**Palletizing robot arm with crate gripper**

**Who and why**
- Drinks and food plants stack filled crates by hand or with slow gantries. They run their machines round the clock and pay for every repair.
- They need a floor-standing robot arm that lifts three crates at a time onto pallets.

**Work to be done**
- Payload 180 kg, gripper included, at 3.15 m from the turning axis.
- Three crates of up to 25 kg each, side by side at 455 mm pitch. Each is 260 mm across its gripped sides, with two grip holes 230 mm apart in each of those sides.
- 130°/s for swinging and for both arm movements; 300°/s for turning the tool.
- Pallets stand all round, with no dead sector. The row of crates turns 90° either way.
- Crates stay level throughout, and stay held if air or power fails.

**Site**
- Foot within 1,400 × 950 mm; at most 2,000 kg with gripper.
- Eight M24 anchors on an 800 mm circle, in pairs 15° apart centred on the diagonals; two 45 mm guide sleeves.
- Tool face to ISO 9409-1-200-6-M12.
- 400 V three-phase, 3.2 kW mean, from a separate cabinet; air at 6 bar.
- Dust and washing down: IP67 for the arm. The gripper is exempt.

**Upkeep**
- Two fitters change any motor within a shift, with the arm left standing.
- After a crash, only cheap parts need replacing.

**Business**
- 600 robots a year.
- Build cost under €32,000 without the cabinet.
- Maker: a heavy-machinery builder. It has no gear-grinding machine, and its tumbling drum doesn't take long plates.

## Design

**What 180 kg at 3.15 m asks for**

The hard case is the arm nearly straight and level. I put the shoulder 300 mm ahead of the turning axis, make the arms 1,280 and 1,350 mm long, and carry the tool 260 mm ahead of the wrist. The angle between the arms is limited to 160°, which leaves 2,590 mm from shoulder to wrist: 300 + 2,590 + 260 = 3,150 mm.

A six-axis arm would do the job, but crates only need to stay level and turn about a vertical line. A powered tilting wrist would have to hold 180 × 9.81 × 0.26 = 460 N m, plus about 120 for the wrist itself, and would cost another motor, reducer and brake at the worst place. Two parallelograms of rods do it without power. They leave four driven axes, which suits the cost aim. The rods' shortest lever on the wrist is 138 mm, so the front rod pulls with 580 / 0.138 = 4.2 kN. In a tube of 38 × 4 mm that is 10 MPa, and weight always pulls both rods, never pushes.

**Two drives at one shoulder**

The upper arm's drive could sit at the elbow. Motor and reducer weigh about 120 kg, which at full reach adds 120 × 9.81 × 1.26 = 1,480 N m to the lower arm's drive. I put it at the shoulder instead, opposite the other one, and work the upper arm through a 500 mm crank and a parallel rod. Both sides then use the same 36 N m motor, reducer of ratio 183, and motor flange. Axis 1 takes the same motor too, so the operator stocks one spare for three axes.

At full reach the lower arm needs about 7,400 N m just to stand still. The drive gives 5,600 rated, and the reducer is rated at 7,000, so neither will do alone. A larger drive would cost money and current all day. Three nested springs in a can beside the arm are cheaper. Together they give 39 N/mm; compressed by 277 mm at full reach they pull with 10.8 kN on a lever of 290 mm, which takes off 3,100 N m. That leaves 4,300, and I allow 4,500 over the whole range. The upper arm needs about 3,500 N m. The brake holds 60 × 183 = 11,000 N m even with the springs broken.

At 130°/s the shoulder motors turn at 3,965 rpm, against a limit of 4,200. At 80 V per 1,000 rpm that takes 317 of the 400 V.

The crank is the part I watch. At full stretch the rod meets it at only 15°, so the rod pulls with 3,540 / (0.5 × sin 15°) = 27 kN. The rod runs in the robot's middle and the crank's neck stands 175 mm to one side. The neck is 58 × 250 mm: 27 kN × 175 mm bends it by 34 MPa, before the fillets concentrate it. At peak torque I estimate 295 MPa in the fillets, about the yield of plain ductile iron. So the crank is cast in austempered ductile iron, which yields at about 500 MPa but costs a heat treatment and slower machining. Nickel and copper in the iron let the thick neck harden right through.

**Turning all round with the cables inside**

Cables looped outside would not last through a full turn, so the axis 1 reducer is hollow and sixteen leads and tubes rise through a 90 mm sleeve. The motor must then stand aside, 330 mm from the axis. A single pair of gears at that distance and a ratio of 4.5 would need a wheel 540 mm across, wider than the 502 mm gear chamber. An idler between 24 and 108 teeth solves it. With the reducer's 37.34 the ratio is 168, for 4,900 N m rated and 12,000 peak. I estimate 3,200 kg m² at full reach, so full speed takes about 0.6 s at peak torque.

A fixed stop would leave a dead sector. Here a pin under the frame pushes a dog that swings 40° either way on the base, so the robot covers ±180°. Peak torque puts at least 12,000 / 0.335 = 36 kN across the pin. I estimate 440 MPa in it, about two thirds of yield. A crash at full speed bends it; it then drops through a hole in the base and is replaced. The arm axes end on polyurethane dampers.

**Iron, steel and plate at 600 a year**

Welded arms would need cutting, fitting and stress relief 600 times over. At this number patterns pay, so base, frame, arms, crank, link and wrist are sand-cast ductile iron. Castings ask for about 1.5° of draft, 3 mm of stock on machined faces and even walls: 15 mm in the lower arm, 11 in the upper. The lower arm is about 264 × 214 mm at mid-length. Peak drive torque stresses that box by at most about 25 MPa, at the hand hole in its back, so stiffness and casting set the wall, not strength. Each arm's pivots are line-bored and honed in one jig, since the rods keep the tool level only if the bores are parallel.

The linkage's pins and journals are turned from heat-treated 42CrMo4 and run in standard taper or spherical roller bearings. The three gears are case-hardened and ground. We can't grind gears, so that step goes outside.

**Holding three crates**

The gripper counts as payload, so it is aluminium plate. It comes to about 87 kg; with 75 kg of crates that makes 162. Each crate has two jaws on guide rods, each with its own cylinder pulling 881 N at 5 bar. Clamping by friction would depend on air, so hooks enter the grip holes at least 16 mm deep. At full speed and reach a 25 kg crate pushes on its jaw with 25 × 16.2 = 400 N. I design for 700, and a sprung lock of 2,000 N keeps each shut jaw closed without air. The valves stay as set when power fails. Deck, rails and other long plates don't fit the drum, so their edges are chamfered 0.5 mm by milling.

A 540 N m drive turns the tool. With about 25 kg m² on it, 300°/s takes a quarter of a second.

**Building and repairing it**

The frame is built upside down: idler, pins, reducer, then base. Turned upright, it takes its motor. Crank and lower arm go in together; both reducers enter from outside, and eighteen M16 screws fix each to its link before the motor flange covers them. Then come upper arm, parallel rod, wrist, link, levelling rods and balancer, and last the harness, oil and gripper.

A shoulder motor comes out with its gear after the oil is drained, the arm propped, three plugs pulled and four screws undone. The prop is essential, because the brake leaves with the motor. So each robot must come with a steel strut that bolts the loose link to the frame and holds it both ways; its size and fixing points have to be worked out for 7,400 N m. A gauge pin through two reamed holes finds the axis's zero again.

**Against the brief**

- 180 kg at 3.15 m: met for holding, by calculation; 4,500 and 3,540 of 5,600 N m.
- Speeds: met without load, at 3,640, 3,965, 3,965 and 4,050 of the motors' 4,200 rpm. With full load to be tested, since above their rated speed the motors hold rated torque only for the seconds of a move.
- Three 25 kg crates: met, 162 of 180 kg; the jaws stand at 455 mm pitch, their hooks 230 mm apart, and open to 274 mm for the 260 mm crates.
- No dead sector: met, ±180°. Tool turn: met, ±100° with this gripper, whose hoses run outside the joint.
- Crates level: met by the geometry. Held without air or power: to be tested.
- Foot: met, 1,230 × 820 of 1,400 × 950 mm. Anchors: met, eight 30 mm holes in pairs 15° apart on an 800 mm circle, and two 45 mm sleeve seats. Tool face: met in its threads, centring bore, dowel and 250 mm rim, which the wrist casting clears by 4 mm.
- Mass: met; I budgeted 1,720 kg with 70 for the gripper, and the pieces add up to about 1,775 of 2,000.
- 400 V: met. Air: met, the jaws work at 5 of the 6 bar. 3.2 kW and IP67: to be tested.
- Motor change within a shift: missed at both shoulder motors until the strut is worked out; to be tested at the other two.
- Cheap parts after a crash: to be tested on axis 1, where the stop pin is meant to bend first. Missed if the upper arm is driven against an obstacle: the crank bears peak torque, with 295 of about 500 MPa, but what gives first in a crash at full speed has to be worked out, as for the lower arm and the tool, and a cheap part made to give before the castings.
- Cost: not costed; quotes for castings and bought parts have to be added up against the €32,000. Four axes, shared motors and reducers, the spring balancer and castings serve it.
- Running round the clock: not shown. The life of reducers and bearings, and the fatigue of crank, springs and rod welds, must be calculated for the buyer's cycle.

Other weak spots: the crank pin gives by an estimated 0.3 mm at full reach, which the linkage turns into 3 mm at the tool; I have yet to ask the buyer whether stacking allows that. Close in, the long gripper can meet the base or lower arm, and only the controller's limits prevent it; these still need setting for every tool angle.

The model that follows doesn't have the strut yet. I hold its release until the strut is in and the open points above are settled.

design.py (build123d, millimetres) builds the pieces and their assembly, and ends with product, the parts list, where each made piece names the folder of its shop programs. Its other words: bodies: what moves as one, the first standing still; joins: how the copies of a body hold; joints: a tree, each at 0 in the pose drawn; stops: copies that meet at the end of a range; loops: pins that close a linkage; couples: gears, screws, belts and cables; followers: pushed along until they touch; springs: their two ends; cables: drawn only; order: each copy with the way it comes from, and how far; show: about six seconds of the product at work; stands: false if it is held, hung or bolted down; mounted: what a wall, door or bench holds; pushed: stays until it is moved on; yearly: how many are made in a year; spec: the ratings, loads, sizes and flows of such a product; drives: what moves each axis; tools: tool points with their payload; unit: two parts of one bought reducer or screw; tolerances: datums, sizes and fits that matter, by piece. Part 1 of 5:

FILE: design.py
"""Four-axis palletizing robot, 180 kg at 3.15 m, with a gripper for three crates."""
import math
from collections import defaultdict, namedtuple
from functools import cache

from build123d import *


# Links. Each is drawn about its own pivot: x forward, y along the pivots, z up.
SHOULDER_X, SHOULDER_Z = 300, 814.5
LOWER_ARM, UPPER_ARM = 1280, 1350
CRANK, TAIL_DROP = 500, 5  # the tail lies 5 degrees under the upper arm's line
TAIL = (-CRANK * math.cos(math.radians(TAIL_DROP)), -CRANK * math.sin(math.radians(TAIL_DROP)))
REAR_LEVER, FRONT_LEVER = (-412, 167), (323, 283)
WRIST_X, WRIST_DROP = 260, 247
LEAN, DIP = 12, 63
RANGE_1, RANGE_2, RANGE_3, RANGE_4 = (-180, 180), (-42, 85), (-20, 120), (-300, 300)

# Foundry and fits
DRAFT, STOCK = 1.5, 3
LEAD_IN = 1
EDGE_BREAK = 0.5  # off the edges of plates and the mouths of open holes
CHAMFER_MILL, CHAMFER_TIP = 10, 1.5  # its diameter, and how deep its point runs beside an edge
PRESS, SLIP = 0.04, 0.03  # on the shaft's diameter
RING_FIT = 0.02  # mean interference of a bearing's ring, as m6 and N7 give it
PITCH = {3: 0.5, 4: 0.7, 5: 0.8, 6: 1, 8: 1.25, 10: 1.5, 12: 1.75, 16: 2, 20: 2.5}
CLEAR = {3: 3.4, 4: 4.5, 5: 5.5, 6: 6.6, 8: 9, 10: 11, 12: 13.5, 16: 17.5, 20: 22}
FINE = 1.5  # pitch of oil plugs and small lock nuts
SPIRAL_CLIP = 2.2  # thickness of the spiral retaining clips in elbow, link and balancer
ZERO_D = 8  # each axis has two reamed holes that a gauge pin joins at its zero

# Base
BASE_R, BASE_HALF, BASE_RIM, BASE_DECK, BASE_TOP, FOOT = 450, 410, 112, 160, 188, 12
BOX_REAR, BOX_WALL, BOX_FRONT, BOX_TOP, BOX_HALF = -780, -660, -385, 211, 378
GASKET, GASKET_GAP = 6, 4  # sponge, free and as its spacers leave it
ANCHOR_R, ANCHOR_ANGLES = 400, [corner + side for corner in (45, 135, 225, 315) for side in (-7.5, 7.5)]
BASE_BOSS, ANCHOR_SEAT = 372, 56
BASE_SEAT, SLEEVE_D, GUIDE_SLEEVE_D = 143, 110, 45
STOP_ANGLE, STOP_R, STOP_D, STOP_DEPTH = 45, 335, 60, 90
HATCH_ANGLE, HATCH_D = 90, 96  # a bent stop pin drops through this hole in the deck, and is lifted out beside the frame
DOG_R, DOG_Z, DOG_THICK, DOG_SWING = 240, 165, 25, 40
ZERO_1, DECK_BOSSES = (293, -85, 158), [(367, 17, 144), (-26, -282, 160)]
LASHING_EYE, LASHING_EYE_Y, GUSSET_Y = (-350, 181), 382, 195

# Frame and axis 1
FRAME_UNDER, FRAME_FLOOR, FRAME_R = 385, 446, 312
CHEEK_IN, CHEEK_OUT, CHEEK_WALL = 240, 310, 23
RING_D, RING_PILOT, RING_BOLTS, RING_UNDER = 590, 510, 556, 289
MOTOR_1_ANGLE, MOTOR_1_Z = 210, 450
MODULE, PINION_Z, IDLER_Z, WHEEL_Z, GEAR_UNDER, GEAR_WIDTH = 2.5, 24, 66, 108, 403, 24
BACKLASH, KEYWAY = 0.05, 19.3  # off each ground tooth; the two meshes lose 0.13 at full reach
IDLER_R = MODULE * (WHEEL_Z + IDLER_Z) / 2
MOTOR_1_R = IDLER_R + MODULE * (IDLER_Z + PINION_Z) / 2
CHAMBER_TOP, COLLAR_TOP, IDLER_BOSS = 431, 464, 423.6
COLLAR_WALL = 12  # the seal collar is cored out from below, so that it freezes with the roof round it
WINDOW = (268, 535)
SHOULDER_BOSS, MOTOR_BOSS, COLLAR_BOSS, FILLER_BOSS, LUG_BOSS = 450, 210, 200, 40, 78  # across their faces

# Shoulder drives
OUTPUT_Y, OUTPUT_PILOT, HUB_WEB, FAR_HUB = 190, 150, 33, (98, 140)
# Six screws pass through each post of the reducer's carrier, from the motor's side: radius, and angles from the post
CARRIER_POSTS, POST_SCREWS, CARRIER_TOP, HUB_DOWEL = (70, 190, 310), {118: (-19.5, -6.5, 6.5, 19.5), 92: (-8.5, 8.5)}, 0, (105, 10)
CASE_D, CASE_FLANGE = 375, 16
SHOULDER_RING, SHOULDER_BOLTS, FLANGE_RIM, FLANGE_HIGH, FLANGE_SEAT = 444, 416, 20, 34, 10
CRANK_BEARING_Y, CRANK_BEARING_WIDTH = 108, 28  # the outer ring slides in the lower arm, so the reducers alone set both links along the axis
CREEP_RING_Y = CRANK_BEARING_Y + CRANK_BEARING_WIDTH // 2  # an O-ring grips that ring, so that it can't creep round
# A block inside each cheek ends its axis: dampers on two cast lugs meet its faces 2 degrees past the range.
BLOCK_FACES, BLOCK_INNER, BLOCK_OUTER, OVERRUN = (-42, -66), 203, 265, 2
DAMPER_R, DAMPER_LENGTH, DAMPER_WIDTH, DAMPER_HIGH, DAMPER_PLATE, DAMPER_SCREWS = 233, 64, 58, 40, 6, 36
LUG_INNER, LUG_THICK, HUB_BACK = 195, 70, OUTPUT_Y - 4
ARM_LUG_Y, CRANK_LUG_Y = (-130, -235), (146, 206)
Motor = namedtuple("Motor", "side length cover pilot bolts screw shaft reach key centre")
MAIN_MOTOR, WRIST_MOTOR = Motor(165, 222, 30, 130, 190, 10, 32, 47, 10, 12), Motor(130, 160, 26, 110, 145, 8, 22, 40, 6, 8)

# Pivots
FORK_IN, FORK_OUT, NUT_SEAT, ELBOW_HUB, ELBOW_SEAT, ELBOW_CORE = 101, 160, 156, 97, 62, 102
LINK_IN, LINK_OUT, LINK_BEARINGS = 163, 315, (190, 298)
CLEVIS_IN, CLEVIS_OUT, ROD_HALF = 38, 68, 32
THRUST_FACE, THRUST_D, THRUST_PLAY = 37, 74, 0.25  # washers between eye and ears let the parallel rod roll by 0.4 degrees
TIP_HUB, TIP_SEAT, WRIST_IN, WRIST_OUT = 74, 43, 80, 132
REAR_ROD_Y, EYE_GAP, EYE_WIDTH, EYE_D, EYE_NECK, TUBE_D, TUBE_WALL = -346, 4, 50, 96, 105, 38, 4
ROD_BOSS, CLEVIS_BOSS, ELBOW_BOSS, TIP_BOSS, WRIST_BOSS = 72, 96, 136, 98, 86  # across their faces
EYE_MIDDLE, ROD_PIN_ROOT = EYE_GAP + EYE_WIDTH / 2, 40
LINK_FRONT_Y = -WRIST_OUT - 2 * EYE_MIDDLE
DECK_TOP, DECK_UNDER, TOOL_D, TOOL_HIGH = -132, -152, 250, 32

# Balancer
BALANCER_Y, BALANCER_LOW, BALANCER_HIGH, LUG_BACK, LUG_Y = 305, 290, (-40, 1170), 212, 268
CAN_D, CAN_BORE, CAN_TOP, CAN_JOINT, CAN_END, PISTON_ROD = 200, 184, 75, -55, -650, 70
CAN_FLOOR, CAN_SEAT, CAN_MOUTH, CAN_GROOVE, ROD_START, ROD_LENGTH, PISTON_HIGH = -620, 185, 187.3, 193.5, 90, 688, 20
HIGH_PIN_D, HIGH_PIN_BOLTS, HIGH_PIN_FLANGE = 65, 88, 12

# Harness: its middle above a clamp's foot, and under a bar
TRUNK_HIGH, BAR_OVER = 33, 28

# Gripper, from the tool flange's face
BEAM_LENGTH, BEAM_HALF, BEAM_TOP, BEAM_HIGH, BEAM_WALL = 1230, 170, -112, 90, 12
STATIONS, GUIDE_X, GUIDE_Z, GUIDE_D = (-455, 0, 455), 110, -172, 20
JAW_WIDTH, JAW_TOP, JAW_HIGH, JAW_WALL, HOOK_X, HOOK_Z = 320, -215, 300, 8, 115, -418
CARRIAGE_Y, CARRIAGE_WALL, JAW_STROKE, RAM_Z = 157, 25, 25, -158
BUSH_D, BUSH_LENGTH, BUSH_FLANGE, BUSH_LIP, BUSH_BOLTS = 40, 118, 62, 8, 51

NEAR, FAR, UP, DOWN, AHEAD, BEHIND = (0, -1, 0), (0, 1, 0), (0, 0, 1), (0, 0, -1), (1, 0, 0), (-1, 0, 0)
ORIGIN = (0, 0, 0)

# Machined features. Each starts on a finished face; way points out of the metal.
Facing = namedtuple("Facing", "name spots way d inner over", defaults=(0, STOCK))
Track = namedtuple("Track", "name spots way d over", defaults=(STOCK,))
Flank = namedtuple("Flank", "name spots way over d", defaults=(20,))  # a wall that the side of the cutter makes
Seat = namedtuple("Seat", "name spots way d depth cored", defaults=(0,))
LineBore = namedtuple("LineBore", "name spots way d depth")  # right through, in one pass of a piloted boring bar
Rim = namedtuple("Rim", "name spots way d out", defaults=(1,))  # the chamfer round a faced boss, or with out = -1 round a mouth
Lobes = namedtuple("Lobes", "name spots way ds")  # one chamfer round faced bosses that run into each other
Groove = namedtuple("Groove", "name spots way d depth")
Channel = namedtuple("Channel", "name spots way d width depth")
Holes = namedtuple("Holes", "name spots way d depth kind pitch mouth", defaults=("plain", None, 0))  # mouth: the chamfer of a hole that stays open


def polar(r, angle):
    return r * math.cos(math.radians(angle)), r * math.sin(math.radians(angle))


def across(point, y):
    """A point of the side view, at y."""
    return point[0], y, point[1]


def facing(at, way):
    return Plane(at, x_dir=FAR if abs(way[0]) > 0.9 else AHEAD, z_dir=way)


def circle_of(count, d, at=ORIGIN, way=UP, start=0):
    return [tuple(facing(at, way).from_local_coords(polar(d / 2, start + 360 * k / count))) for k in range(count)]


def grid(centre, dx, dy):
    return list(dict.fromkeys((centre[0] + i * dx / 2, centre[1] + j * dy / 2) for i in (-1, 1) for j in (-1, 1)))


def side(y):
    return Plane.XZ.offset(-y)


def belt(*circles):
    """The outline that runs anticlockwise round circles (x, y, r); a negative radius is a hollow."""
    runs = []
    for (x0, y0, r0), (x1, y1, r1) in zip(circles, circles[1:] + circles[:1]):
        heading = math.atan2(y1 - y0, x1 - x0) + math.asin((r0 - r1) / math.hypot(x1 - x0, y1 - y0))
        out = Vector(math.sin(heading), -math.cos(heading))
        runs.append((Vector(x0, y0) + out * r0, Vector(x1, y1) + out * r1))
    with BuildSketch() as outline:
        with BuildLine():
            for (start, end), (following, _) in zip(runs, runs[1:] + runs[:1]):
                Line(start, end)
                TangentArc(end, following, tangent=end - start)
        make_face()
    return outline.sketch


def rounded(*corners):
    """A polygon of corners (x, y), or (x, y, radius) where they are round."""
    if sum(a[0] * b[1] - a[1] * b[0] for a, b in zip(corners, corners[1:] + corners[:1])) < 0:
        corners = corners[::-1]
    with BuildSketch() as outline:
        Polygon(*[c[:2] for c in corners], align=None)
        for x, y, radius in (c for c in corners if len(c) == 3):
            fillet(outline.vertices().sort_by_distance((x, y, 0))[0], radius)
    return outline.sketch


def oval(start, end, width):
    return belt((*start, width / 2), (*end, width / 2))


def prism(outline, plane, height, edge=0, draft=0):
    """An outline drawn up from a plane, with draft and a rounded far edge."""
    with BuildPart() as solid:
        with BuildSketch(plane):
            add(outline)
        extrude(amount=abs(height), taper=draft)
        if edge:
            fillet(solid.faces().sort_by(Axis(plane.origin, plane.z_dir))[-1].edges(), edge)
        if height < 0:
            mirror(about=plane, mode=Mode.REPLACE)
    return solid.part


def slab(outline, y0, y1, edge=0, draft=DRAFT):
    """An outline of the side view, drawn from y0 to y1."""
    return prism(outline, side(y0), y0 - y1, edge, draft)


def spun(*corners, at=ORIGIN, way=UP):
    """A section of corners (r, height) revolved about way."""
    plane = facing(at, way)
    with BuildPart() as solid:
        with BuildSketch(Plane(at, x_dir=plane.x_dir, z_dir=-plane.y_dir)):
            add(rounded(*corners))
        revolve(axis=Axis(at, way))
    return solid.part


def boss(point, y0, y1, d0, d1=None, edge=0):
    """A round boss about a point of the side view, from y0 to y1."""
    rim = ((d1 or d0) / 2, y1, edge) if edge else ((d1 or d0) / 2, y1)
    return spun((0, y0), (d0 / 2, y0), rim, (0, y1), at=across(point, 0), way=FAR)


def post(point, z0, z1, d0, d1=None):
    """An upright boss about a point of the plan, from z0 to z1."""
    return spun((0, z0), (d0 / 2, z0), ((d1 or d0) / 2, z1), (0, z1), at=(*point[:2], 0))


def block(x0, x1, y0, y1, z0, z1, edge=0):
    with BuildPart() as solid:
        with Locations(((x0 + x1) / 2, (y0 + y1) / 2, (z0 + z1) / 2)):
            Box(abs(x1 - x0), abs(y1 - y0), abs(z1 - z0))
        if edge:
            fillet(solid.edges(), edge)
    return solid.part


def drilled_depth(holes):
    """How deep the drill's full diameter goes: under a thread, three pitches further."""
    return holes.depth + 3 * (holes.pitch or PITCH[holes.d]) if holes.kind == "tap" else holes.depth


def cut_section(cut):
    r = cut.d / 2
    if isinstance(cut, Facing):
        return (cut.inner / 2, 0), (r, 0), (r, cut.over + 1), (cut.inner / 2, cut.over + 1)
    if isinstance(cut, Channel):
        inner, outer = r - cut.width / 2, r + cut.width / 2
        return (inner, 0), (outer, 0), (outer, -cut.depth), (inner, -cut.depth)
    if isinstance(cut, Rim):
        tip, half = r + cut.out * (CHAMFER_TIP - LEAD_IN), CHAMFER_MILL / 2
        return (tip, -CHAMFER_TIP), (tip + half, half - CHAMFER_TIP), (tip - half, half - CHAMFER_TIP)
    if isinstance(cut, Seat):
        return (0, 0), (r + LEAD_IN, 0), (r, -LEAD_IN), (r, -cut.depth), (0, -cut.depth)
    if isinstance(cut, LineBore):
        return (0, 0), (r + LEAD_IN, 0), (r, -LEAD_IN), (r, LEAD_IN - cut.depth), (r + LEAD_IN, -cut.depth), (0, -cut.depth)
    mouth = [(0, 2), (r + cut.mouth + 2, 2), (r, -cut.mouth)] if isinstance(cut, Holes) and cut.mouth else []
    if isinstance(cut, Holes) and cut.kind == "tap":
        core, deep = r - (cut.pitch or PITCH[cut.d]) / 2, drilled_depth(cut)
        return *(mouth or [(0, 2), (r, 2)]), (r, -cut.depth), (core, -cut.depth), (core, -deep), (0, -deep - 0.36 * core)
    if isinstance(cut, Holes) and cut.kind == "sunk":  # for an ISO 10642 head
        head = 1.12 * next(size for size, d in CLEAR.items() if d == cut.d)
        return (0, 0), (head, 0), (r, r - head), (r, -cut.depth), (0, -cut.depth)
    if isinstance(cut, Holes) and cut.kind == "ream":
        return (0, 0), (r + LEAD_IN / 2, 0), (r, -LEAD_IN / 2), (r, -cut.depth), (0, -cut.depth)
    return *(mouth or [(0, 0), (r, 0)]), (r, -cut.depth), (0, -cut.depth)


def cutters(cut):
    """The metal that a machined feature takes away."""
    if isinstance(cut, (Track, Flank)):
        plane = facing(cut.spots[0], cut.way)
        path = [tuple(plane.to_local_coords(Vector(p)))[:2] for p in cut.spots]
        return [prism(oval(a, b, cut.d), plane, cut.over + 1) for a, b in zip(path, path[1:])]
    if isinstance(cut, Lobes):
        sections = [cut_section(Rim(cut.name, cut.spots, cut.way, d)) for d in cut.ds]
        with BuildPart() as vee:
            for flank, mode in ((1, Mode.ADD), (2, Mode.SUBTRACT)):
                add([spun((0, -CHAMFER_TIP), s[0], s[flank], (0, s[flank][1]), at=spot, way=cut.way) for s, spot in zip(sections, cut.spots)], mode=mode)
        return [vee.part]
    tool = spun(*cut_section(cut))
    return [tool.moved(facing(spot, cut.way).location) for spot in cut.spots]


def machined(blank, cuts):
    with BuildPart() as piece:
        add(blank)
        for kinds in ((Facing, Track, Flank, Seat, LineBore, Groove, Channel), (Rim, Lobes), Holes):
            if tools := [tool for cut in cuts if isinstance(cut, kinds) for tool in cutters(cut)]:
                add(tools, mode=Mode.SUBTRACT)
    return piece.part


def rod_pin_seat(at, way, thick, boss_d=ROD_BOSS):
    """Face and bore for the pin of a levelling rod, and the hole for the screw that holds it from behind."""
    depth = ROD_PIN_ROOT + 1
    return [Facing("rod pin boss", [at], way, 96), Rim("rod pin boss", [at], way, boss_d), Seat("rod pin bore", [at], way, 30, depth),
            Holes("rod pin screw", [tuple(Vector(at) - Vector(way) * thick)], tuple(-Vector(way)), CLEAR[10], thick - depth, "sunk")]


def clevis_cuts(point):
    """Both ears of a clevis for the parallel rod's pin."""
    near, far = across(point, -CLEVIS_OUT), across(point, CLEVIS_OUT)
    return [Facing("clevis ear", [near], NEAR, 108), Facing("clevis ear", [far], FAR, 108), LineBore("clevis pin bore", [near], NEAR, 50, 2 * CLEVIS_OUT),
            Rim("clevis ear", [near], NEAR, CLEVIS_BOSS), Rim("clevis ear", [far], FAR, CLEVIS_BOSS),
            *[Facing("thrust face", [across(point, -way[1] * THRUST_FACE)], way, THRUST_D + 4) for way in (NEAR, FAR)],
            Holes("clevis pin screws", circle_of(3, 68, near, NEAR), NEAR, 6, 14, "tap")]


def clevis_bosses(point):
    return [boss(point, way * y0, way * y1, d, d - 2) for way in (-1, 1) for y0, y1, d in ((50, CLEVIS_OUT + STOCK, CLEVIS_BOSS + 2), (45, THRUST_FACE - STOCK, THRUST_D + 1))]


def hub_screws(at=ORIGIN, way=UP):
    return [tuple(facing(at, way).from_local_coords(polar(r, middle + angle))) for middle in CARRIER_POSTS for r, angles in POST_SCREWS.items() for angle in angles]


def hub_holes(way):
    """Where a shoulder reducer's output is screwed and clocked."""
    face = (0, way[1] * OUTPUT_Y, 0)
    return [Holes("output screws", hub_screws(face, way), way, 16, HUB_WEB, "tap"),
            Holes("output dowel", [tuple(facing(face, way).from_local_coords(polar(*HUB_DOWEL)))], way, 12, 14, "dowel")]


def taper_housing(name, point, hub, face, d, seat, groove, clip):
    """One bore for two opposed taper roller bearings; each cup stands on a circlip."""
    return [*[Facing(f"{name} hub", [across(point, way[1] * hub)], way, face, d - 16) for way in (NEAR, FAR)], LineBore(f"{name} bore", [across(point, -hub)], NEAR, d - RING_FIT, 2 * hub),
            *[Groove(f"{name} circlip groove", [across(point, way[1] * (seat + 0.15))], way, groove, clip + 0.15) for way in (NEAR, FAR)]]


def spherical_seat(point, mouth):
    """Seat and circlip groove for a spherical roller bearing 40 x 80 x 28 on y = 0."""
    return [Seat("spherical bearing seat", [across(point, mouth)], FAR, 80 - RING_FIT, mouth + 14, 70),
            Groove("circlip groove DIN 472", [across(point, 16.65)], FAR, 83.5, 2.65)]


def motor_screws(motor, at, way):
    return circle_of(4, motor.bolts, at, way, 45)


def end_stops(span, lead=0):
    """For each end of a range: where the damper's face lies on its link, and to which side the lug stands."""
    return [(BLOCK_FACES[0] + span[1] + OVERRUN - lead, 1), (BLOCK_FACES[1] + span[0] - OVERRUN - lead, -1)]


def lug_point(stop, along=DAMPER_R, behind=LUG_THICK / 2):
    angle, turn = stop
    return tuple(Vector(polar(along, angle)) + Vector(polar(DAMPER_HIGH + behind, angle + 90 * turn)))[:2]


def stop_lug(stop, root, end):
    """An ear on the hub, which rises beside the reducer to back a damper."""
    way = math.copysign(1, end)
    outline = rounded(lug_point(stop, 125, 0), (*lug_point(stop, BLOCK_OUTER + 5, 0), 8), (*lug_point(stop, 246, LUG_THICK), 24), lug_point(stop, 40, 105))
    with BuildPart() as lug:
        add(slab(outline, root, end, 3))
        add(boss((0, 0), way * HUB_BACK, end + way, 2 * LUG_INNER, 2 * LUG_INNER + 4), mode=Mode.SUBTRACT)
    return lug.part


def damper_seat(stop, root, end):
    """The lug's flank, which leans by the draft."""
    angle, turn = stop
    y = end - math.copysign(DAMPER_WIDTH / 2 + 1, end)
    slope = math.tan(math.radians(DRAFT))
    return Plane(across(lug_point(stop, behind=abs(y - root) * slope), y), x_dir=across(polar(1, angle), 0), z_dir=across(polar(1, angle - 90 * turn), math.copysign(slope, end)))


def damper_holes(seat):
    return Holes("damper screws", [tuple(seat.from_local_coords(p)) for p in grid((0, 0), DAMPER_SCREWS, 0)], tuple(seat.z_dir), 8, 16, "tap")


ARM_STOPS, CRANK_STOPS = end_stops(RANGE_2), end_stops(RANGE_3, TAIL_DROP)


# ---------------------------------------------------------------- base
ANCHORS = [polar(ANCHOR_R, angle) for angle in ANCHOR_ANGLES]
DOG, DOG_PAD = polar(DOG_R, STOP_ANGLE + 180), polar(DOG_R + 32, STOP_ANGLE + 180)
DOG_WIDTH, DOG_PEG_D, DOG_PEG_R, DOG_PEG_DEPTH = 40, 25, 82, 40  # each peg backs the dog right behind the pin
DOG_BOSS, DOG_PEG_BOSS = 154, 60
DOG_PEG_ANGLE = DOG_SWING + math.degrees(math.asin((DOG_WIDTH + DOG_PEG_D) / 2 / DOG_PEG_R))
DOG_PEGS = [tuple(Vector(*DOG, DOG_Z) + Vector(polar(DOG_PEG_R, STOP_ANGLE + 180 + way * DOG_PEG_ANGLE))) for way in (1, -1)]
LID_ROWS = (BOX_WALL + 9, BOX_FRONT - 10)
LID_SCREWS = [(x, y, BOX_TOP) for x in (-740, -523) for y in (-390, 390)] + [(x, y, BOX_TOP) for x in LID_ROWS for y in range(-390, 391, 156)]
PANEL_SCREWS = [(BOX_WALL, y, z) for y in range(-310, 311, 155) for z in (39, 195)]
BASE_SCREWS = circle_of(18, 300, (0, 0, BASE_SEAT), DOWN)
BOX_FLOOR, BOX_CLAMP_X, CLAMP_HALF = FOOT + 14, -448, 60
BOX_CLAMP_SCREWS = [(BOX_CLAMP_X, y, BOX_FLOOR) for y in (-CLAMP_HALF, CLAMP_HALF)]
BOX_EARTH, SLEEVE_RING_Z = (BOX_CLAMP_X - 5, 120, BOX_FLOOR), BASE_SEAT + 25
BOX_VENTS = [(-520, y, BOX_FLOOR) for y in (-330, 330)]
BOX_RUN, BOX_MIDDLE = BOX_FLOOR + TRUNK_HIGH, 112
ENTRY_Z, ENTRY_OPENING, ENTRY_FRAME, ENTRY_WALL = BOX_RUN + 2, (112, 46), (160, 66), 22
ENTRY_SCREWS = [(BOX_FRONT - ENTRY_WALL, y, ENTRY_Z) for y in (-68, 68)]
BASE_CUTS = [
    Facing("feet", [(*polar(ANCHOR_R, a), 0) for a in (45, 135, 225, 315)], DOWN, 190),
    Seat("guide sleeve seats", [(*p, 0) for p in ANCHORS[::4]], DOWN, GUIDE_SLEEVE_D, 10, 30),  # two sleeves in the foundation locate the robot
    *[Flank("connector plate face", [(BOX_WALL - 10, y, BOX_MIDDLE - way[2]) for y in (-335, 335)], way, BOX_TOP + STOCK - BOX_MIDDLE) for way in (UP, DOWN)],
    Flank("cable entry face", [(BOX_FRONT - ENTRY_WALL - 40, y, BOX_FLOOR + 1) for y in (-88, 88)], UP, 74, 80),
    Holes("cable entry screws", ENTRY_SCREWS, BEHIND, 8, 14, "tap"),
    Facing("screw seat", [(0, 0, BASE_SEAT)], DOWN, 332, 268),
    Facing("sleeve seat", [(0, 0, BASE_SEAT)], DOWN, 146, 96),
    Seat("sleeve bore", [(0, 0, BASE_SEAT)], DOWN, SLEEVE_D, 40, 102),
    Groove("sleeve O-ring groove", [(0, 0, SLEEVE_RING_Z - 2)], DOWN, SLEEVE_D + 4.7, 4),
    Holes("sleeve screws", circle_of(4, 126, (0, 0, BASE_SEAT), DOWN), DOWN, 6, 14, "tap"),
    Facing("reducer face", [(0, 0, BASE_TOP)], UP, 380, 228),
    Rim("reducer face", [(0, 0, BASE_TOP)], UP, BASE_BOSS),
    Seat("reducer pilot", [(0, 0, BASE_TOP)], UP, 240, 8, 232),
    Holes("reducer screws", circle_of(18, 300, (0, 0, BASE_TOP)), UP, CLEAR[16], BASE_TOP - BASE_SEAT),
    Facing("anchor seats", [(*p, 92) for p in ANCHORS], UP, ANCHOR_SEAT, 16, 40),
    Rim("anchor seats", [(*p, BASE_RIM - 2) for p in ANCHORS], UP, ANCHOR_SEAT, -1),
    Facing("stop dog pad", [(*DOG_PAD, DOG_Z)], UP, 160),
    Facing("dog peg bosses", DOG_PEGS, UP, 68),
    Lobes("stop dog pad", [(*DOG_PAD, DOG_Z), *DOG_PEGS], UP, (DOG_BOSS, DOG_PEG_BOSS, DOG_PEG_BOSS)),
    Holes("stop dog screw", [(*DOG, DOG_Z)], UP, 16, 26, "tap"),
    Holes("stop dog pegs", DOG_PEGS, UP, DOG_PEG_D - PRESS, DOG_PEG_DEPTH, "dowel"),  # an undersize dowel reamer
    Track("box rim", [(x, y, BOX_TOP) for x, y in ((-790, -392), (LID_ROWS[1], -392), (LID_ROWS[1], 392), (-790, 392))], UP, 48),
    Track("box rear rim", [(LID_ROWS[0], y, BOX_TOP) for y in (-380, 380)], UP, 32),
    Holes("lid screws", LID_SCREWS, UP, 6, 10, "tap"),
    Holes("connector plate screws", PANEL_SCREWS, BEHIND, 6, 9.5, "tap"),
    Holes("harness clamp and earth screws", [*BOX_CLAMP_SCREWS, BOX_EARTH], UP, 8, 12.5, "tap"),
    Holes("vent plugs", BOX_VENTS, UP, 12, BOX_FLOOR - FOOT, "tap", FINE),
    *[Holes("fork lift fixings", [(-672, way[1] * 408, 84), (-60, way[1] * 408, 78)], way, 12, 14, "tap", mouth=EDGE_BREAK) for way in (NEAR, FAR)],
    *[Holes("lashing eyes", [across(LASHING_EYE, y + way[1] * 12) for y in (-LASHING_EYE_Y, LASHING_EYE_Y)], way, 20, 13, mouth=LEAD_IN) for way in (NEAR, FAR)],
    Holes("side fixing", [(-36, -409, 42)], NEAR, 8, 12, "tap", mouth=EDGE_BREAK),
    Holes("zero hole", [ZERO_1], UP, ZERO_D, 38, "ream"),
]


def entry_outline(width, height):
    return rounded(*[(i * width / 2, ENTRY_Z + j * height / 2, 8) for i, j in ((-1, -1), (1, -1), (1, 1), (-1, 1))])


def deck_web(outline, y, thick):
    """An upright wall on the deck, in front of the box."""
    return slab(outline, y - thick, y + thick, draft=0) & prism(oval((-420, y), (-280, y), thick), Plane.XY.offset(100), 120, draft=DRAFT)


@cache
def base_rooms():
    """The ribbed hollow under the deck, and the connector box with its porch and cable tunnel."""
    with BuildPart() as under:
        add(spun((0, -40), (422, -40), (422, 92, 20), (262, 136, 40), (190, 136), (180, BASE_SEAT - STOCK), (0, BASE_SEAT - STOCK)))
        add(block(BOX_FRONT - 20, 0, -400, 400, -40, 88))
        add(block(BOX_FRONT + STOCK, 500, -384, 384, -50, 200), mode=Mode.INTERSECT)
        for angle in ANCHOR_ANGLES:
            add(prism(oval(polar(205, angle), polar(520, angle), 18), Plane.XY.offset(150), -120), mode=Mode.SUBTRACT)
            add(prism(oval(polar(ANCHOR_R, angle), polar(420, angle), 76), Plane.XY.offset(150), FOOT - 150), mode=Mode.SUBTRACT)
        add(post(DOG_PAD, 120, 150, 146, 152), mode=Mode.SUBTRACT)
        add([post(p, 108, 150, 60, 66) for p in DOG_PEGS], mode=Mode.SUBTRACT)
        for first, second in zip(ANCHORS[::2], ANCHORS[1::2]):
            add(prism(oval(first, second, 116), Plane.XY.offset(150), -62), mode=Mode.SUBTRACT)
        add(spun((0, 100), (51, 100), (51, BASE_TOP - 10), (116, BASE_TOP - 10), (116, 240), (0, 240)))
        add(post(polar(STOP_R, HATCH_ANGLE), 60, 190, HATCH_D))
    with BuildPart() as box:
        add(block(BOX_WALL + 18, BOX_FRONT - 20, -BOX_HALF, BOX_HALF, BOX_FLOOR, 280, 10))
        add(block(BOX_FRONT - ENTRY_WALL - STOCK, BOX_FRONT, -86, 86, FOOT, 100), mode=Mode.SUBTRACT)  # pad for the cable entry frame
        add(block(BOX_REAR - 50, BOX_WALL - STOCK, -BOX_HALF, BOX_HALF, -40, 280, 10))
        add(block(BOX_WALL - 30, BOX_WALL + 50, -295, 295, 52, 182, 12))
        add(prism(entry_outline(*ENTRY_OPENING), Plane.YZ.offset(BOX_FRONT - 70), 110))
    return under.part, box.part


@cache
def base_casting():
    with BuildSketch() as plan:
        Circle(BASE_R)
        Rectangle(2 * BASE_R, 2 * BASE_HALF, mode=Mode.INTERSECT)
        Rectangle(-BOX_REAR + 20, 2 * BASE_HALF, align=(Align.MAX, Align.CENTER))
        fillet(plan.vertices().filter_by_position(Axis.X, 150, 260), 150)
    with BuildPart() as rib:
        add(prism(rounded((235, -50, 12), (405, -50, 12), (405, 50, 12), (235, 50, 12)), Plane.XY.offset(110), 60, draft=3))
        add(spun((0, 100), (440, 100), (440, BASE_RIM + 5), (265, BASE_DECK + 4), (0, BASE_DECK + 4)), mode=Mode.INTERSECT)
    with BuildPart() as base:
        add(spun((0, FOOT), (640, FOOT), (640, BASE_RIM), (440, BASE_RIM, 80), (265, BASE_DECK, 60), (188, BASE_DECK, 6), (BASE_BOSS / 2, BASE_TOP + STOCK), (0, BASE_TOP + STOCK)))
        add([rib.part, *[post(p, p[2] - 16, p[2], 32, 26) for p in (ZERO_1, *DECK_BOSSES)]])
        for first, second in zip(ANCHORS[::2], ANCHORS[1::2]):
            add(prism(oval(first, second, 110), Plane.XY.offset(150), BASE_RIM - 152, draft=20), mode=Mode.SUBTRACT)  # a flat round each pair of anchors
        add(slab(rounded((-700, FOOT), (-340, FOOT), (-362, BASE_RIM), (BOX_FRONT, BOX_TOP + STOCK), (BOX_REAR, BOX_TOP + STOCK)), -420, 420, draft=0))
        add(prism(plan.sketch, Plane.XY.offset(FOOT), 220, draft=DRAFT), mode=Mode.INTERSECT)
        for way in (-1, 1):
            add(deck_web(belt((-385, 115, 10), (-322, 115, 10), (*LASHING_EYE, 27), (-385, 190, 10)), way * LASHING_EYE_Y, 28))
            add(deck_web(rounded((-385, 105), (-300, 105), (-385, 195)), way * GUSSET_Y, 18))
        add(post(DOG_PAD, 125, DOG_Z + STOCK, 160, DOG_BOSS))
        add([post(p, 125, DOG_Z + STOCK, 68, DOG_PEG_BOSS) for p in DOG_PEGS])
        add([post(p, FOOT, FOOT - 10, 20, 18) for p in (*BOX_CLAMP_SCREWS, BOX_EARTH)])  # they keep the holes blind, and are small enough to freeze with the floor
        add(slab(rounded((-385, 0), (40, 0), (20, 30, 8), (-365, 30, 8)), -420, 420, draft=0) - block(-400, 50, -380, 380, 0, 40), mode=Mode.SUBTRACT)
        for room in base_rooms():
            add(room, mode=Mode.SUBTRACT)
        for first, second in zip(ANCHORS[::2], ANCHORS[1::2]):
            add(prism(oval(first, second, 72), Plane.XY.offset(FOOT), -FOOT - STOCK, draft=3))
        add([post(anchor, -10, 150, 30) for anchor in ANCHORS], mode=Mode.SUBTRACT)  # for M24 anchor bolts on a circle of 800
    return base.part


def make_base():
    return machined(base_casting(), BASE_CUTS)


# ---------------------------------------------------------------- frame
SHOULDER = (SHOULDER_X, SHOULDER_Z)
REAR_PIVOT = (SHOULDER_X + REAR_LEVER[0], SHOULDER_Z + REAR_LEVER[1])
BALANCER_PIVOT = (SHOULDER_X, SHOULDER_Z + BALANCER_LOW)
MOTOR_1, IDLER, STOP_PIN = polar(MOTOR_1_R, MOTOR_1_ANGLE), polar(IDLER_R, MOTOR_1_ANGLE), polar(STOP_R, STOP_ANGLE)
RING_SCREWS = [polar(RING_BOLTS / 2, a) for a in (7.5 + 15 * k for k in range(24)) if abs(a - MOTOR_1_ANGLE) > 15]
OIL_FILL, OIL_DRAIN = (-190, 70, MOTOR_1_Z), (0, 180, BASE_TOP + 17)
CLAMP_X, CLAMP_Z = 215, FRAME_FLOOR + 11
CLAMP_SCREWS = [(CLAMP_X, y, CLAMP_Z) for y in (-CLAMP_HALF, CLAMP_HALF)]
# Holes that hold the frame on the machine
CHEEK_HOLES, HORN_HOLES = [(48, 615), (370, 520)], [(x, 2 - CHEEK_OUT, 900) for x in (-40, 20)]
FLOOR_HOLES = [(*p, FRAME_FLOOR) for p in ((312, -60), (312, 60), (-300, -48))]
CHEEK_PAD = -CHEEK_OUT - 2
ZERO_2 = tuple(Vector(across(SHOULDER, CHEEK_PAD)) + Vector(across(lug_point(ARM_STOPS[1]), 0)))
ZERO_3 = tuple(Vector(across(SHOULDER, CHEEK_OUT - 2)) + Vector(across(lug_point(CRANK_STOPS[1]), 0)).rotate(Axis.Y, -TAIL_DROP))
CHEEK_BOSSES, HORN_THICK = [ZERO_2[::2], (421, 605)], 61
STOP_FLOOR = FRAME_UNDER + 2 + STOP_DEPTH
FORK_PAD = 322
STOP_SCREW = (*STOP_PIN, STOP_FLOOR + 12)
REST_PAD, TONGUE_END, LUG_R = (54, 700), 292, 50  # the frame lies on that pad and the far fork lift pad to be milled
UNDER_FEET = [(-335, -193), (300, 160)]  # it stands on its tongue and two cast-on pegs, which are then milled down to low pads
FRAME_CUTS = [
    Facing("cast-on pegs", [(*p, FRAME_UNDER + 1) for p in UNDER_FEET], DOWN, 20, 0, FRAME_UNDER + 1 - TONGUE_END),
    Facing("reducer face", [(0, 0, FRAME_UNDER)], DOWN, RING_D + 4, 496),
    Seat("reducer pilot", [(0, 0, FRAME_UNDER)], DOWN, RING_PILOT, 10, 502),
    Holes("reducer screws", [(*p, FRAME_UNDER) for p in RING_SCREWS], DOWN, 12, 26, "tap"),
    Facing("idler boss", [(*IDLER, IDLER_BOSS)], DOWN, 40),
    Seat("idler pin bore", [(*IDLER, IDLER_BOSS)], DOWN, 24, 31),
    Seat("stop pin bore", [(*STOP_PIN, FRAME_UNDER + 2)], DOWN, STOP_D, STOP_DEPTH, STOP_D - 10),
    Holes("stop pin screw", [STOP_SCREW], UP, CLEAR[12], 12),
    Holes("zero hole", [(*ZERO_1[:2], FRAME_FLOOR)], UP, ZERO_D, FRAME_FLOOR - FRAME_UNDER - 2, "ream"),
    *[Holes("zero hole", [at], way, ZERO_D, CHEEK_WALL + 5, "ream") for at, way in ((ZERO_2, NEAR), (ZERO_3, FAR))],
    Facing("motor face", [(*MOTOR_1, MOTOR_1_Z)], UP, 214, 110),
    Rim("motor face", [(*MOTOR_1, MOTOR_1_Z)], UP, MOTOR_BOSS),
    Seat("motor pilot", [(*MOTOR_1, MOTOR_1_Z)], UP, MAIN_MOTOR.pilot, 21, 122),
    Holes("motor screws", motor_screws(MAIN_MOTOR, (*MOTOR_1, MOTOR_1_Z), UP), UP, 10, 20, "tap"),  # the first opens above the oil; its thread lock seals it
    Holes("motor screws, drilled through", motor_screws(MAIN_MOTOR, (*MOTOR_1, FRAME_UNDER), UP)[1:], DOWN, 8.5, 42),
    Facing("seal collar", [(0, 0, COLLAR_TOP)], UP, 220, 104),
    Rim("seal collar", [(0, 0, COLLAR_TOP)], UP, COLLAR_BOSS + 2),
    Seat("sleeve seal seat", [(0, 0, COLLAR_TOP)], UP, 130, 12, 118),
    Facing("oil plug seat", [OIL_FILL], UP, 48),
    Rim("oil plug seat", [OIL_FILL], UP, FILLER_BOSS + 1),
    Holes("oil filler", [OIL_FILL], UP, 20, 19, "tap", FINE),
    Holes("harness clamp screws", CLAMP_SCREWS, UP, 8, 12.5, "tap"),
    Holes("holding holes", FLOOR_HOLES, UP, 8, FRAME_FLOOR - FRAME_UNDER - 2, mouth=EDGE_BREAK),
    *[cut for way in (NEAR, FAR) for at in [across(SHOULDER, way[1] * CHEEK_OUT)] for cut in (
        Facing("shoulder face", [at], way, 470, 364),
        Rim("shoulder face", [at], way, SHOULDER_BOSS),
        Holes("shoulder screws", circle_of(24, SHOULDER_BOLTS, at, way, 7.5), way, 12, 28, "tap"),
        Holes("holding holes", [across(p, -way[1] * CHEEK_PAD) for p in CHEEK_HOLES], way, 8, CHEEK_WALL + 8, mouth=EDGE_BREAK),
        Holes("fork lift fixings", [(x, way[1] * FORK_PAD, 415) for x in (-42, 150)], way, 20, 22, "tap", mouth=EDGE_BREAK))],
    LineBore("shoulder reducer bore", [across(SHOULDER, -CHEEK_OUT)], NEAR, CASE_D, 2 * CHEEK_OUT),
    Holes("holding holes", HORN_HOLES, NEAR, 8, CHEEK_WALL, mouth=EDGE_BREAK),
    *rod_pin_seat(across(REAR_PIVOT, REAR_ROD_Y), NEAR, HORN_THICK),
    Facing("balancer lug", [across(BALANCER_PIVOT, LUG_Y)], FAR, 88),
    Rim("balancer lug", [across(BALANCER_PIVOT, LUG_Y)], FAR, LUG_BOSS),
    Seat("balancer pin bore", [across(BALANCER_PIVOT, LUG_Y)], FAR, 45, 48),
    Holes("balancer pin screw", [across(BALANCER_PIVOT, LUG_BACK)], NEAR, CLEAR[10], LUG_Y - 48 - LUG_BACK, "sunk"),
]


def window(way):
    return slab(oval((WINDOW[0] - 28, WINDOW[1]), (WINDOW[0] + 28, WINDOW[1]), 58), way * 312, way * 270, draft=3)


def cheek(way, outline, pocket, lug_end):
    """One cheek: a dished wall with a rim, the reducer's collar, two ribs, the stop block and the cable window."""
    skin = CHEEK_OUT - 2
    floor = way * (skin - CHEEK_WALL)
    with BuildPart() as wall:
        add(slab(outline, way * CHEEK_IN, way * skin, 16))
        add(slab(pocket, way * CHEEK_IN, floor, 8, 3), mode=Mode.SUBTRACT)
        add(spun((0, way * 256), (216, way * 256, 8), (226, way * 290), (SHOULDER_BOSS / 2, way * (CHEEK_OUT + STOCK)), (0, way * (CHEEK_OUT + STOCK)), at=across(SHOULDER, 0), way=FAR))
        for x in (100, 180):
            add(slab(oval((x, 430), (x, 760), 20), way * 290, way * 260, 5))
        corners = [polar(r, BLOCK_FACES[k]) for r, k in ((BLOCK_INNER, 0), (BLOCK_OUTER, 0), (BLOCK_OUTER, 1), (BLOCK_INNER, 1))]
        add(slab(rounded(*[(SHOULDER_X + x, SHOULDER_Z + z, 5) for x, z in corners]), way * 288, lug_end - way * DAMPER_WIDTH, 3, 0))
        add(window(way), mode=Mode.SUBTRACT)
    return wall.part


@cache
def gear_chamber():
    wall, roof = COLLAR_BOSS / 2 - COLLAR_WALL, COLLAR_TOP - COLLAR_WALL
    with BuildPart() as chamber:
        add(spun((0, 340), (251, 340), (251, CHAMBER_TOP, 6), (wall + 5, CHAMBER_TOP, 12), (wall, roof, 6), (74, roof, 4), (70, FRAME_FLOOR, 4), (59, FRAME_FLOOR), (59, 500), (0, 500)))
        add(prism(belt((*IDLER, 91), (*MOTOR_1, 68)), Plane.XY.offset(398), CHAMBER_TOP - 398))
        add(post(MOTOR_1, 410, 500, 122))
        add(post(IDLER, IDLER_BOSS - STOCK, CHAMBER_TOP, 32, 48), mode=Mode.SUBTRACT)
    return chamber.part


@cache
def frame_casting():
    under = FRAME_UNDER + 2
    near = belt((-50, under + 22, 22), (385, under + 22, 22), (665, 470, -220), (*SHOULDER, 250), (*REAR_PIVOT, 74), (-215, 610, -200), (-65, 490, -50))
    near_pocket = belt((35, 470, 18), (385, 470, 18), (*SHOULDER, 205), (*REAR_PIVOT, 46), (-215, 610, -228))
    far = belt((-50, under + 22, 22), (385, under + 22, 22), (665, 470, -220), (285, 785, 265), (-25, 490, -45))
    far_pocket = belt((45, 480, 16), (385, 470, 18), (*SHOULDER, 205), (65, 790, 18))
    with BuildSketch() as plan:
        Circle(FRAME_R)
        add(oval(IDLER, MOTOR_1, 250))
        add(rounded((-50, -260), (385, -260), (385, -215, 12), (330, -130, 150), (330, 130, 150), (385, 215, 12), (385, 260), (-50, 260)))
        fillet([v for v in plan.vertices() if v.X < -100 and abs(math.hypot(v.X, v.Y) - FRAME_R) < 0.1], 30)
    with BuildPart() as frame:
        add(prism(plan.sketch, Plane.XY.offset(under), FRAME_FLOOR - under, 6))
        add(cheek(-1, near, near_pocket, ARM_LUG_Y[1]))
        add(cheek(1, far, far_pocket, CRANK_LUG_Y[1]))
        add(slab(rounded((16, 588, 10), (66, 588, 10), (66, 640, 10), (16, 640, 10)), -304, CHEEK_PAD, draft=20))
        add([boss(p, -304, CHEEK_PAD, 42, 36) for p in CHEEK_BOSSES])
        add(prism(rounded((-288, 848, 12), (-250, 848, 12), (-250, 896, 12), (-288, 896, 12)), Plane.YZ.offset(526), 40), mode=Mode.SUBTRACT)  # pocket in the near rim
        add(spun((0, 440), (58, 440), (52, STOP_SCREW[2], 10), (0, STOP_SCREW[2]), at=(*STOP_PIN, 0)))
        add(post(STOP_PIN, 380, STOP_FLOOR - STOCK, STOP_D - 10), mode=Mode.SUBTRACT)
        for way in (-1, 1):
            add(slab(rounded((-88, 389, 6), (225, 389, 6), (225, 441, 6), (-88, 441, 6)), way * 280, way * FORK_PAD, 3))  # fork lift pads
        add(post(ORIGIN, FRAME_UNDER - STOCK, under + 5, RING_D))
        add(block(20, 100, -318, -299, TONGUE_END, 400, 2))  # zero mark tongue of axis 1
        add([post(p, TONGUE_END, 400, 16, 18) for p in UNDER_FEET])
        add(boss(REST_PAD, 300, FORK_PAD, 32, 28))
        add(post(MOTOR_1, 440, MOTOR_1_Z + STOCK, 212, MOTOR_BOSS))
        add(block(CLAMP_X - 15, RING_BOLTS / 2, -75, 75, 440, CLAMP_Z, 2))  # keeps the clamp's holes out of the oil, and runs on to the thick ring that feeds it
        add(post(OIL_FILL, 440, MOTOR_1_Z + STOCK, 44, FILLER_BOSS))
        add(post(ORIGIN, 440, COLLAR_TOP + STOCK, 216, COLLAR_BOSS))
        add(boss(REAR_PIVOT, -300, REAR_ROD_Y - STOCK, 84, ROD_BOSS))
        x, z = BALANCER_PIVOT
        add(slab(belt((x - 75, z - 75, 16), (x + 75, z - 75, 16), (x, z, LUG_R - 1)), LUG_BACK, LUG_Y - 3, 6))
        add(block(x - 28, x + 28, 214, 262, z, z + LUG_R))
        add(boss(BALANCER_PIVOT, 255, LUG_Y + STOCK, 80, LUG_BOSS))
        add(boss(SHOULDER, -330, 330, 367), mode=Mode.SUBTRACT)
        add(gear_chamber(), mode=Mode.SUBTRACT)
    return frame.part


def make_frame():
    return machined(frame_casting(), FRAME_CUTS)


# ---------------------------------------------------------------- motor flange of axes 2 and 3
FLANGE_SCREWS = circle_of(24, SHOULDER_BOLTS, (0, 0, FLANGE_SEAT), UP, 7.5)
SCALLOP_D, SCALLOP_FLOOR, SPOT_FACE, PLUG_SEAT = 32, FLANGE_SEAT + 2, 22, 34
OIL_PLUGS = [(*polar(160, angle), 22) for angle in (92, 155, 275)]
MOTOR_FLANGE_CUTS = [
    Facing("joint face", [ORIGIN], DOWN, SHOULDER_RING + 8, 356),
    Rim("joint face", [ORIGIN], DOWN, SHOULDER_RING),
    Seat("reducer pilot", [ORIGIN], DOWN, CASE_D, 8, 362),
    Facing("motor face", [(0, 0, FLANGE_HIGH)], UP, 250, 110),
    Seat("motor pilot", [(0, 0, FLANGE_HIGH)], UP, MAIN_MOTOR.pilot, 27, 120),
    Facing("screw seats", FLANGE_SCREWS, UP, SPOT_FACE),
    Rim("screw seats", [(x, y, SCALLOP_FLOOR) for x, y, _ in FLANGE_SCREWS], UP, SPOT_FACE - 2 * (LEAD_IN - EDGE_BREAK), -1),
    Facing("oil plug seats", OIL_PLUGS, UP, PLUG_SEAT, 0, 8),
    Rim("oil plug seats", [(x, y, z + 4) for x, y, z in OIL_PLUGS], UP, PLUG_SEAT, -1),
    Holes("ring screws", FLANGE_SCREWS, UP, CLEAR[12], FLANGE_SEAT),
    Holes("motor screws", motor_screws(MAIN_MOTOR, (0, 0, FLANGE_HIGH), UP), UP, 10, 12, "tap"),
    Holes("oil ports", OIL_PLUGS, UP, 20, 14, "tap", FINE),
]


@cache
def motor_flange_casting():
    rim, top = SHOULDER_RING / 2, FLANGE_HIGH + STOCK
    scallop = belt((0, 0, SCALLOP_D / 2), (10.5, -16, -3), (20, -20, 5), (20, 20, 5), (10.5, 16, -3))  # its horns are round where it opens to the rim
    with BuildPart() as flange:
        add(spun((60, 9), (181, 9, 3), (183, -STOCK), (rim, -STOCK), (rim - 1, FLANGE_RIM, 4), (194, FLANGE_RIM), (190, 24, 4), (122, 31, 4), (118, top), (61, top)))
        recess = prism(scallop, Plane.XY.offset(SCALLOP_FLOOR + 14), -14, draft=DRAFT)
        with PolarLocations(SHOULDER_BOLTS / 2, len(FLANGE_SCREWS), 7.5):
            add(recess, mode=Mode.SUBTRACT)
    return flange.part


def make_motor_flange():
    return machined(motor_flange_casting(), MOTOR_FLANGE_CUTS)


# ---------------------------------------------------------------- lower arm
ELBOW = (0, LOWER_ARM)
LOWER_WALL = 15  # even all round, also at the bevels and under the buffers, so that it freezes together
# height, rear, front, near side, far side, corner bevel
LOWER_ROWS = [(60, -112, 182, -178, 136, 20), (130, -86, 185, -164, 136, 23), (200, -66, 186, -152, 136, 25), (340, -46, 183, -136, 134, 26), (520, -42, 172, -132, 132, 26), (720, -50, 153, -130, 130, 26),
              (900, -60, 133, -129, 129, 25), (965, -68, 120, -141, 141, 21), (1030, -78, 105, -154, 154, 17), (1150, -90, 88, -156, 156, 12), (1215, -85, 81, -156, 156, 11), (1280, -74, 74, -156, 156, 10)]
BEVEL_WIDTH, NEAR_HUB_BOSS, FAR_HUB_BOSS, FORK_BOSS, HIGH_PIN_BOSS = 52, 318, 360, 126, 110
ARM_BUFFERS = [(-52, 40, 420), (-68, -15, 890)]
LUG_HOLE, ARM_HOLE = (-110, 1027), (60, 250)  # they hold it on the machine
LOWER_BAR = (30, 133, 600)
ARM_DAMPERS = [damper_seat(stop, *ARM_LUG_Y) for stop in ARM_STOPS]

LOWER_ARM_CUTS = [
    Facing("output face", [(0, -OUTPUT_Y, 0)], NEAR, 330, 130),
    Rim("output face", [(0, -OUTPUT_Y, 0)], NEAR, NEAR_HUB_BOSS),
    LineBore("output pilot", [(0, HUB_WEB - OUTPUT_Y, 0)], FAR, OUTPUT_PILOT, HUB_WEB),
    *hub_holes(NEAR),
    *map(damper_holes, ARM_DAMPERS),
    Holes("zero hole", [across(lug_point(ARM_STOPS[1]), ARM_LUG_Y[1])], NEAR, ZERO_D, 16, "dowel"),
    Facing("far hub", [(0, FAR_HUB[1], 0)], FAR, 372, 300),
    Rim("far hub", [(0, FAR_HUB[1], 0)], FAR, FAR_HUB_BOSS + 1),
    LineBore("crank bearing seat", [(0, FAR_HUB[1], 0)], FAR, 320 + 5 * SLIP, FAR_HUB[1] - FAR_HUB[0]),  # E7
    Groove("creep ring groove", [(0, CREEP_RING_Y + 2, 0)], FAR, 324.7, 4),
    *[cut for way in (NEAR, FAR) for cut in (
        Facing("fork ear", [across(ELBOW, way[1] * FORK_OUT)], way, 136, 60),
        Rim("fork ear", [across(ELBOW, way[1] * FORK_OUT)], way, FORK_BOSS + 1),
        Seat("ring nut recess", [across(ELBOW, way[1] * FORK_OUT)], way, 110, FORK_OUT - NUT_SEAT, 72))],
    LineBore("journal bore", [across(ELBOW, NUT_SEAT)], FAR, 80, 2 * NUT_SEAT),
    Facing("balancer boss", [across(BALANCER_HIGH, FORK_OUT)], FAR, 118, 50),
    Rim("balancer boss", [across(BALANCER_HIGH, FORK_OUT)], FAR, HIGH_PIN_BOSS),
    Seat("balancer pin bore", [across(BALANCER_HIGH, FORK_OUT)], FAR, HIGH_PIN_D, FORK_OUT - FORK_IN + 1, HIGH_PIN_D - 8),
    Holes("balancer pin screws", circle_of(6, HIGH_PIN_BOLTS, across(BALANCER_HIGH, FORK_OUT), FAR), FAR, 8, 20, "tap"),
    Holes("harness bar", [LOWER_BAR], FAR, 10, 20, "tap"),
    Holes("holding hole", [across(LUG_HOLE, -134)], NEAR, 8, 31, mouth=EDGE_BREAK),
    *[Holes("holding hole", [across(ARM_HOLE, way[1] * 153)], way, 8, 52) for way in (NEAR, FAR)],
    Holes("buffer studs", ARM_BUFFERS, BEHIND, 10, LOWER_WALL, "tap"),
]


def beam(sections):
    with BuildPart() as solid:
        for plane, outline in sections:
            with BuildSketch(plane):
                add(outline)
        loft()
    return solid.part


@cache
def lower_arm_body(inset=0):
    """Eight sides, crowned at the parting on y = 0."""
    sections = []
    for z, rear, front, near, far, bevel in LOWER_ROWS:
        x0, x1, y0, y1, r = rear + inset, front - inset, near + inset, far - inset, 20 - inset
        left = 1 - inset * (BEVEL_WIDTH + bevel - math.hypot(BEVEL_WIDTH, bevel)) / (BEVEL_WIDTH * bevel)
        dx, dy, blend = left * bevel, left * BEVEL_WIDTH, 40 - inset
        sections.append((Plane.XY.offset(z), rounded((x0 - 3, 0), (x0, y0 + dy, blend), (x0 + dx, y0, r), (x1 - dx, y0, r), (x1, y0 + dy, blend),
                                                     (x1 + 3, 0), (x1, y1 - dy, blend), (x1 - dx, y1, r), (x0 + dx, y1, r), (x0, y1 - dy, blend))))
    return beam(sections)


def lower_arm_gaps():
    """The arch between the hubs, the fork at the elbow, the notch that clears the tail at full stretch, and the hand hole in the back."""
    web = HUB_WEB - OUTPUT_Y - 4
    arch = rounded((web, -300), (FAR_HUB[0], -300), (FAR_HUB[0], 215, 50), (-105, 215, 50), (web, 140, 40))
    fork = rounded((-FORK_IN, 1000, 70), (FORK_IN, 1000, 70), (FORK_IN, 1420), (-FORK_IN, 1420))
    notch = rounded((-78, 965, 30), (78, 965, 30), (78, 1060), (-78, 1060))
    return [prism(arch, Plane.YZ.offset(-260), 520), prism(fork, Plane.YZ.offset(-160), 340), prism(notch, Plane.YZ.offset(-110), 70),
            prism(oval((-10, 570), (-10, 620), 76), Plane.YZ.offset(-110), 120)]


@cache
def lower_arm_casting():
    with BuildPart() as room:
        add(lower_arm_body(LOWER_WALL))
        add(prism(rounded((-100, 190), (85, 190), (140, 300), (140, 900), (85, 1060), (-85, 1060), (-140, 900), (-140, 300)), Plane.YZ.offset(-200), 500), mode=Mode.INTERSECT)
    with BuildPart() as arm:
        add(lower_arm_body())
        add(boss((0, 0), -150, -HUB_BACK, 384, 382, 6))
        add(boss((0, 0), -170, -OUTPUT_Y - STOCK, 322, NEAR_HUB_BOSS))
        for stop in ARM_STOPS:
            add(stop_lug(stop, *ARM_LUG_Y))
        add(spun((0, 90), (193, 90), (191, 138, 6), (181, 138), (FAR_HUB_BOSS / 2, FAR_HUB[1] + STOCK), (0, FAR_HUB[1] + STOCK), way=FAR))
        for way in (-1, 1):
            add(spun((0, way * 90), (80, way * 90), (78, way * 158, 10), (64, way * 158), (FORK_BOSS / 2, way * (FORK_OUT + STOCK)), (0, way * (FORK_OUT + STOCK)), at=across(ELBOW, 0), way=FAR))
        add(boss(BALANCER_HIGH, 90, FORK_OUT + STOCK, 114, HIGH_PIN_BOSS))
        for x, y, z in ARM_BUFFERS:
            add(spun((0, -24), (36, -24), (28, 0), (0, 0), at=(x, y, z), way=BEHIND))
        add(room.part, mode=Mode.SUBTRACT)
        add([spun((0, -28), (32, -28), (19, -LOWER_WALL, 8), (0, -LOWER_WALL), at=p, way=BEHIND) for p in ARM_BUFFERS], mode=Mode.SUBTRACT)
        for gap in lower_arm_gaps():
            add(gap, mode=Mode.SUBTRACT)
        add(slab(belt((-112, 1025, 16), (-72, 1010, 12), (-78, 1095, 12)), -FORK_IN - 3, -134, 5))  # lug
        add(boss((0, 0), -170, HUB_WEB - OUTPUT_Y, 280))
        add([boss((0, 0), -200, -140, 142), boss((0, 0), 80, 150, 306), boss(ELBOW, -170, 170, 72), boss(BALANCER_HIGH, 90, 170, HIGH_PIN_D - 8)], mode=Mode.SUBTRACT)
    return arm.part


def make_lower_arm():
    return machined(lower_arm_casting(), LOWER_ARM_CUTS)


# ---------------------------------------------------------------- crank and parallel rod
CRANK_PIN, CRANK_PARTING, CRANK_SPIGOT = (-CRANK, 0), CRANK_LUG_Y[0], 260 + 2 * RING_FIT
# At full reach the rod pulls with 27 kN, 175 beside the neck, which is 58 x 250: 75 MPa at most in the fillets, and 185 in an emergency stop.
# Peak torque brings 295 there, so the crank's iron is austempered, to yield at about 500.
CRANK_NECK, CRANK_WEB = 204, 142
CRANK_HOLES = [across(lug_point(CRANK_STOPS[0]), CRANK_LUG_Y[1]), (-226, CRANK_LUG_Y[1], 102)]  # they hold it on the machine
CRANK_DAMPERS, CRANK_ZERO = [damper_seat(stop, *CRANK_LUG_Y) for stop in CRANK_STOPS], across(lug_point(CRANK_STOPS[1]), CRANK_LUG_Y[1])
CRANK_CUTS = [
    Facing("output face", [(0, OUTPUT_Y, 0)], FAR, 300, 130),
    *hub_holes(FAR),
    *map(damper_holes, CRANK_DAMPERS),
    Holes("zero hole", [CRANK_ZERO], FAR, ZERO_D, CRANK_LUG_Y[1] - CRANK_PARTING, "ream"),
    Facing("spigot end", [(0, CRANK_BEARING_Y, 0)], NEAR, 282, 228),
    Facing("bearing spigot", [(0, CRANK_BEARING_Y + CRANK_BEARING_WIDTH, 0)], NEAR, 304, CRANK_SPIGOT, CRANK_BEARING_WIDTH),
    Seat("output pilot", [(0, CRANK_WEB, 0)], NEAR, OUTPUT_PILOT, OUTPUT_Y - CRANK_WEB + 1, 142),
    Holes("holding holes", CRANK_HOLES, FAR, 8, CRANK_LUG_Y[1] - CRANK_PARTING),
    *clevis_cuts(CRANK_PIN),
]


def crank_outline(back):
    return belt((0, 0, 153), back, (*CRANK_PIN, 59), (-340, 0, 110))


@cache
def crank_casting():
    ear, face = CLEVIS_OUT - 2, OUTPUT_Y + STOCK
    plan = rounded((300, HUB_BACK), (-70, HUB_BACK), (-90, CRANK_NECK), (-272, CRANK_NECK, 60), (-432, ear, 40), (-600, ear), (-600, CLEVIS_IN), (-420, CLEVIS_IN, 20),
                   (-420, -CLEVIS_IN, 20), (-600, -CLEVIS_IN), (-600, -ear), (-345, -ear, 60), (-218, CRANK_PARTING, 60), (300, CRANK_PARTING))
    notch = rounded((-THRUST_FACE, 0, 12), (THRUST_FACE, 0, 12), (THRUST_FACE, 150), (-THRUST_FACE, 150))
    with BuildPart() as crank:
        add(slab(crank_outline((-290, 246, -200)), CRANK_PARTING, -100, draft=1.1))  # hollowed for the folded lower arm
        add(slab(crank_outline((-230, 40, 80)), CRANK_PARTING, 220, draft=1.1))
        add(prism(plan, Plane.XY.offset(-300), 600), mode=Mode.INTERSECT)
        for opening in (belt((-308, 100, 15), (-364, 48, 16), (-358, 14, 14)), oval((-272, 153), (-263, 163), 24)):  # cored
            add(prism(opening, Plane.XY.offset(-170), 340), mode=Mode.SUBTRACT)
        add(prism(notch, facing((-490, 0, -56), across(polar(1, 16), 0)), 290), mode=Mode.SUBTRACT)  # room for the rod at full reach
        add(slab(belt((-437, 6, 7), (-388, -14, 15)), 6 - ear, -ear - 4, draft=25))  # rib on the near ear
        add(boss((0, 0), 170, face, 300, 298))
        add(spun((0, face), (138, face), (155, HUB_BACK + 1, 30), (LUG_INNER + 5, CRANK_NECK + 1), (0, CRANK_NECK + 1), way=FAR), mode=Mode.SUBTRACT)
        for stop in CRANK_STOPS:
            add(stop_lug(stop, *CRANK_LUG_Y))
        add([boss((0, 0), 150, CRANK_BEARING_Y - STOCK, 278, 272), *clevis_bosses(CRANK_PIN)])
        add([boss((0, 0), 90, CRANK_WEB, 236), boss(CRANK_PIN, -80, 80, 42)], mode=Mode.SUBTRACT)
        add(boss((0, 0), 130, 200, 142), mode=Mode.SUBTRACT)
    return crank.part


def make_crank():
    return machined(crank_casting(), CRANK_CUTS)


ROD_ENDS = [(0, 0), ELBOW]
ROD_HOLES = [(0, 9, z) for z in (130, LOWER_ARM - 130)]  # they hold it on the machine
PARALLEL_ROD_CUTS = [*[Facing("eye faces", [across(end, way[1] * ROD_HALF) for end in ROD_ENDS], way, 116, 60) for way in (NEAR, FAR)],
                     Seat("thrust washer seats", [across(end, -ROD_HALF) for end in ROD_ENDS], NEAR, 80 - RING_FIT, 6, 70),
                     *[cut for end in ROD_ENDS for cut in spherical_seat(end, ROD_HALF)], Holes("holding holes", ROD_HOLES, FAR, 6.5, 18)]
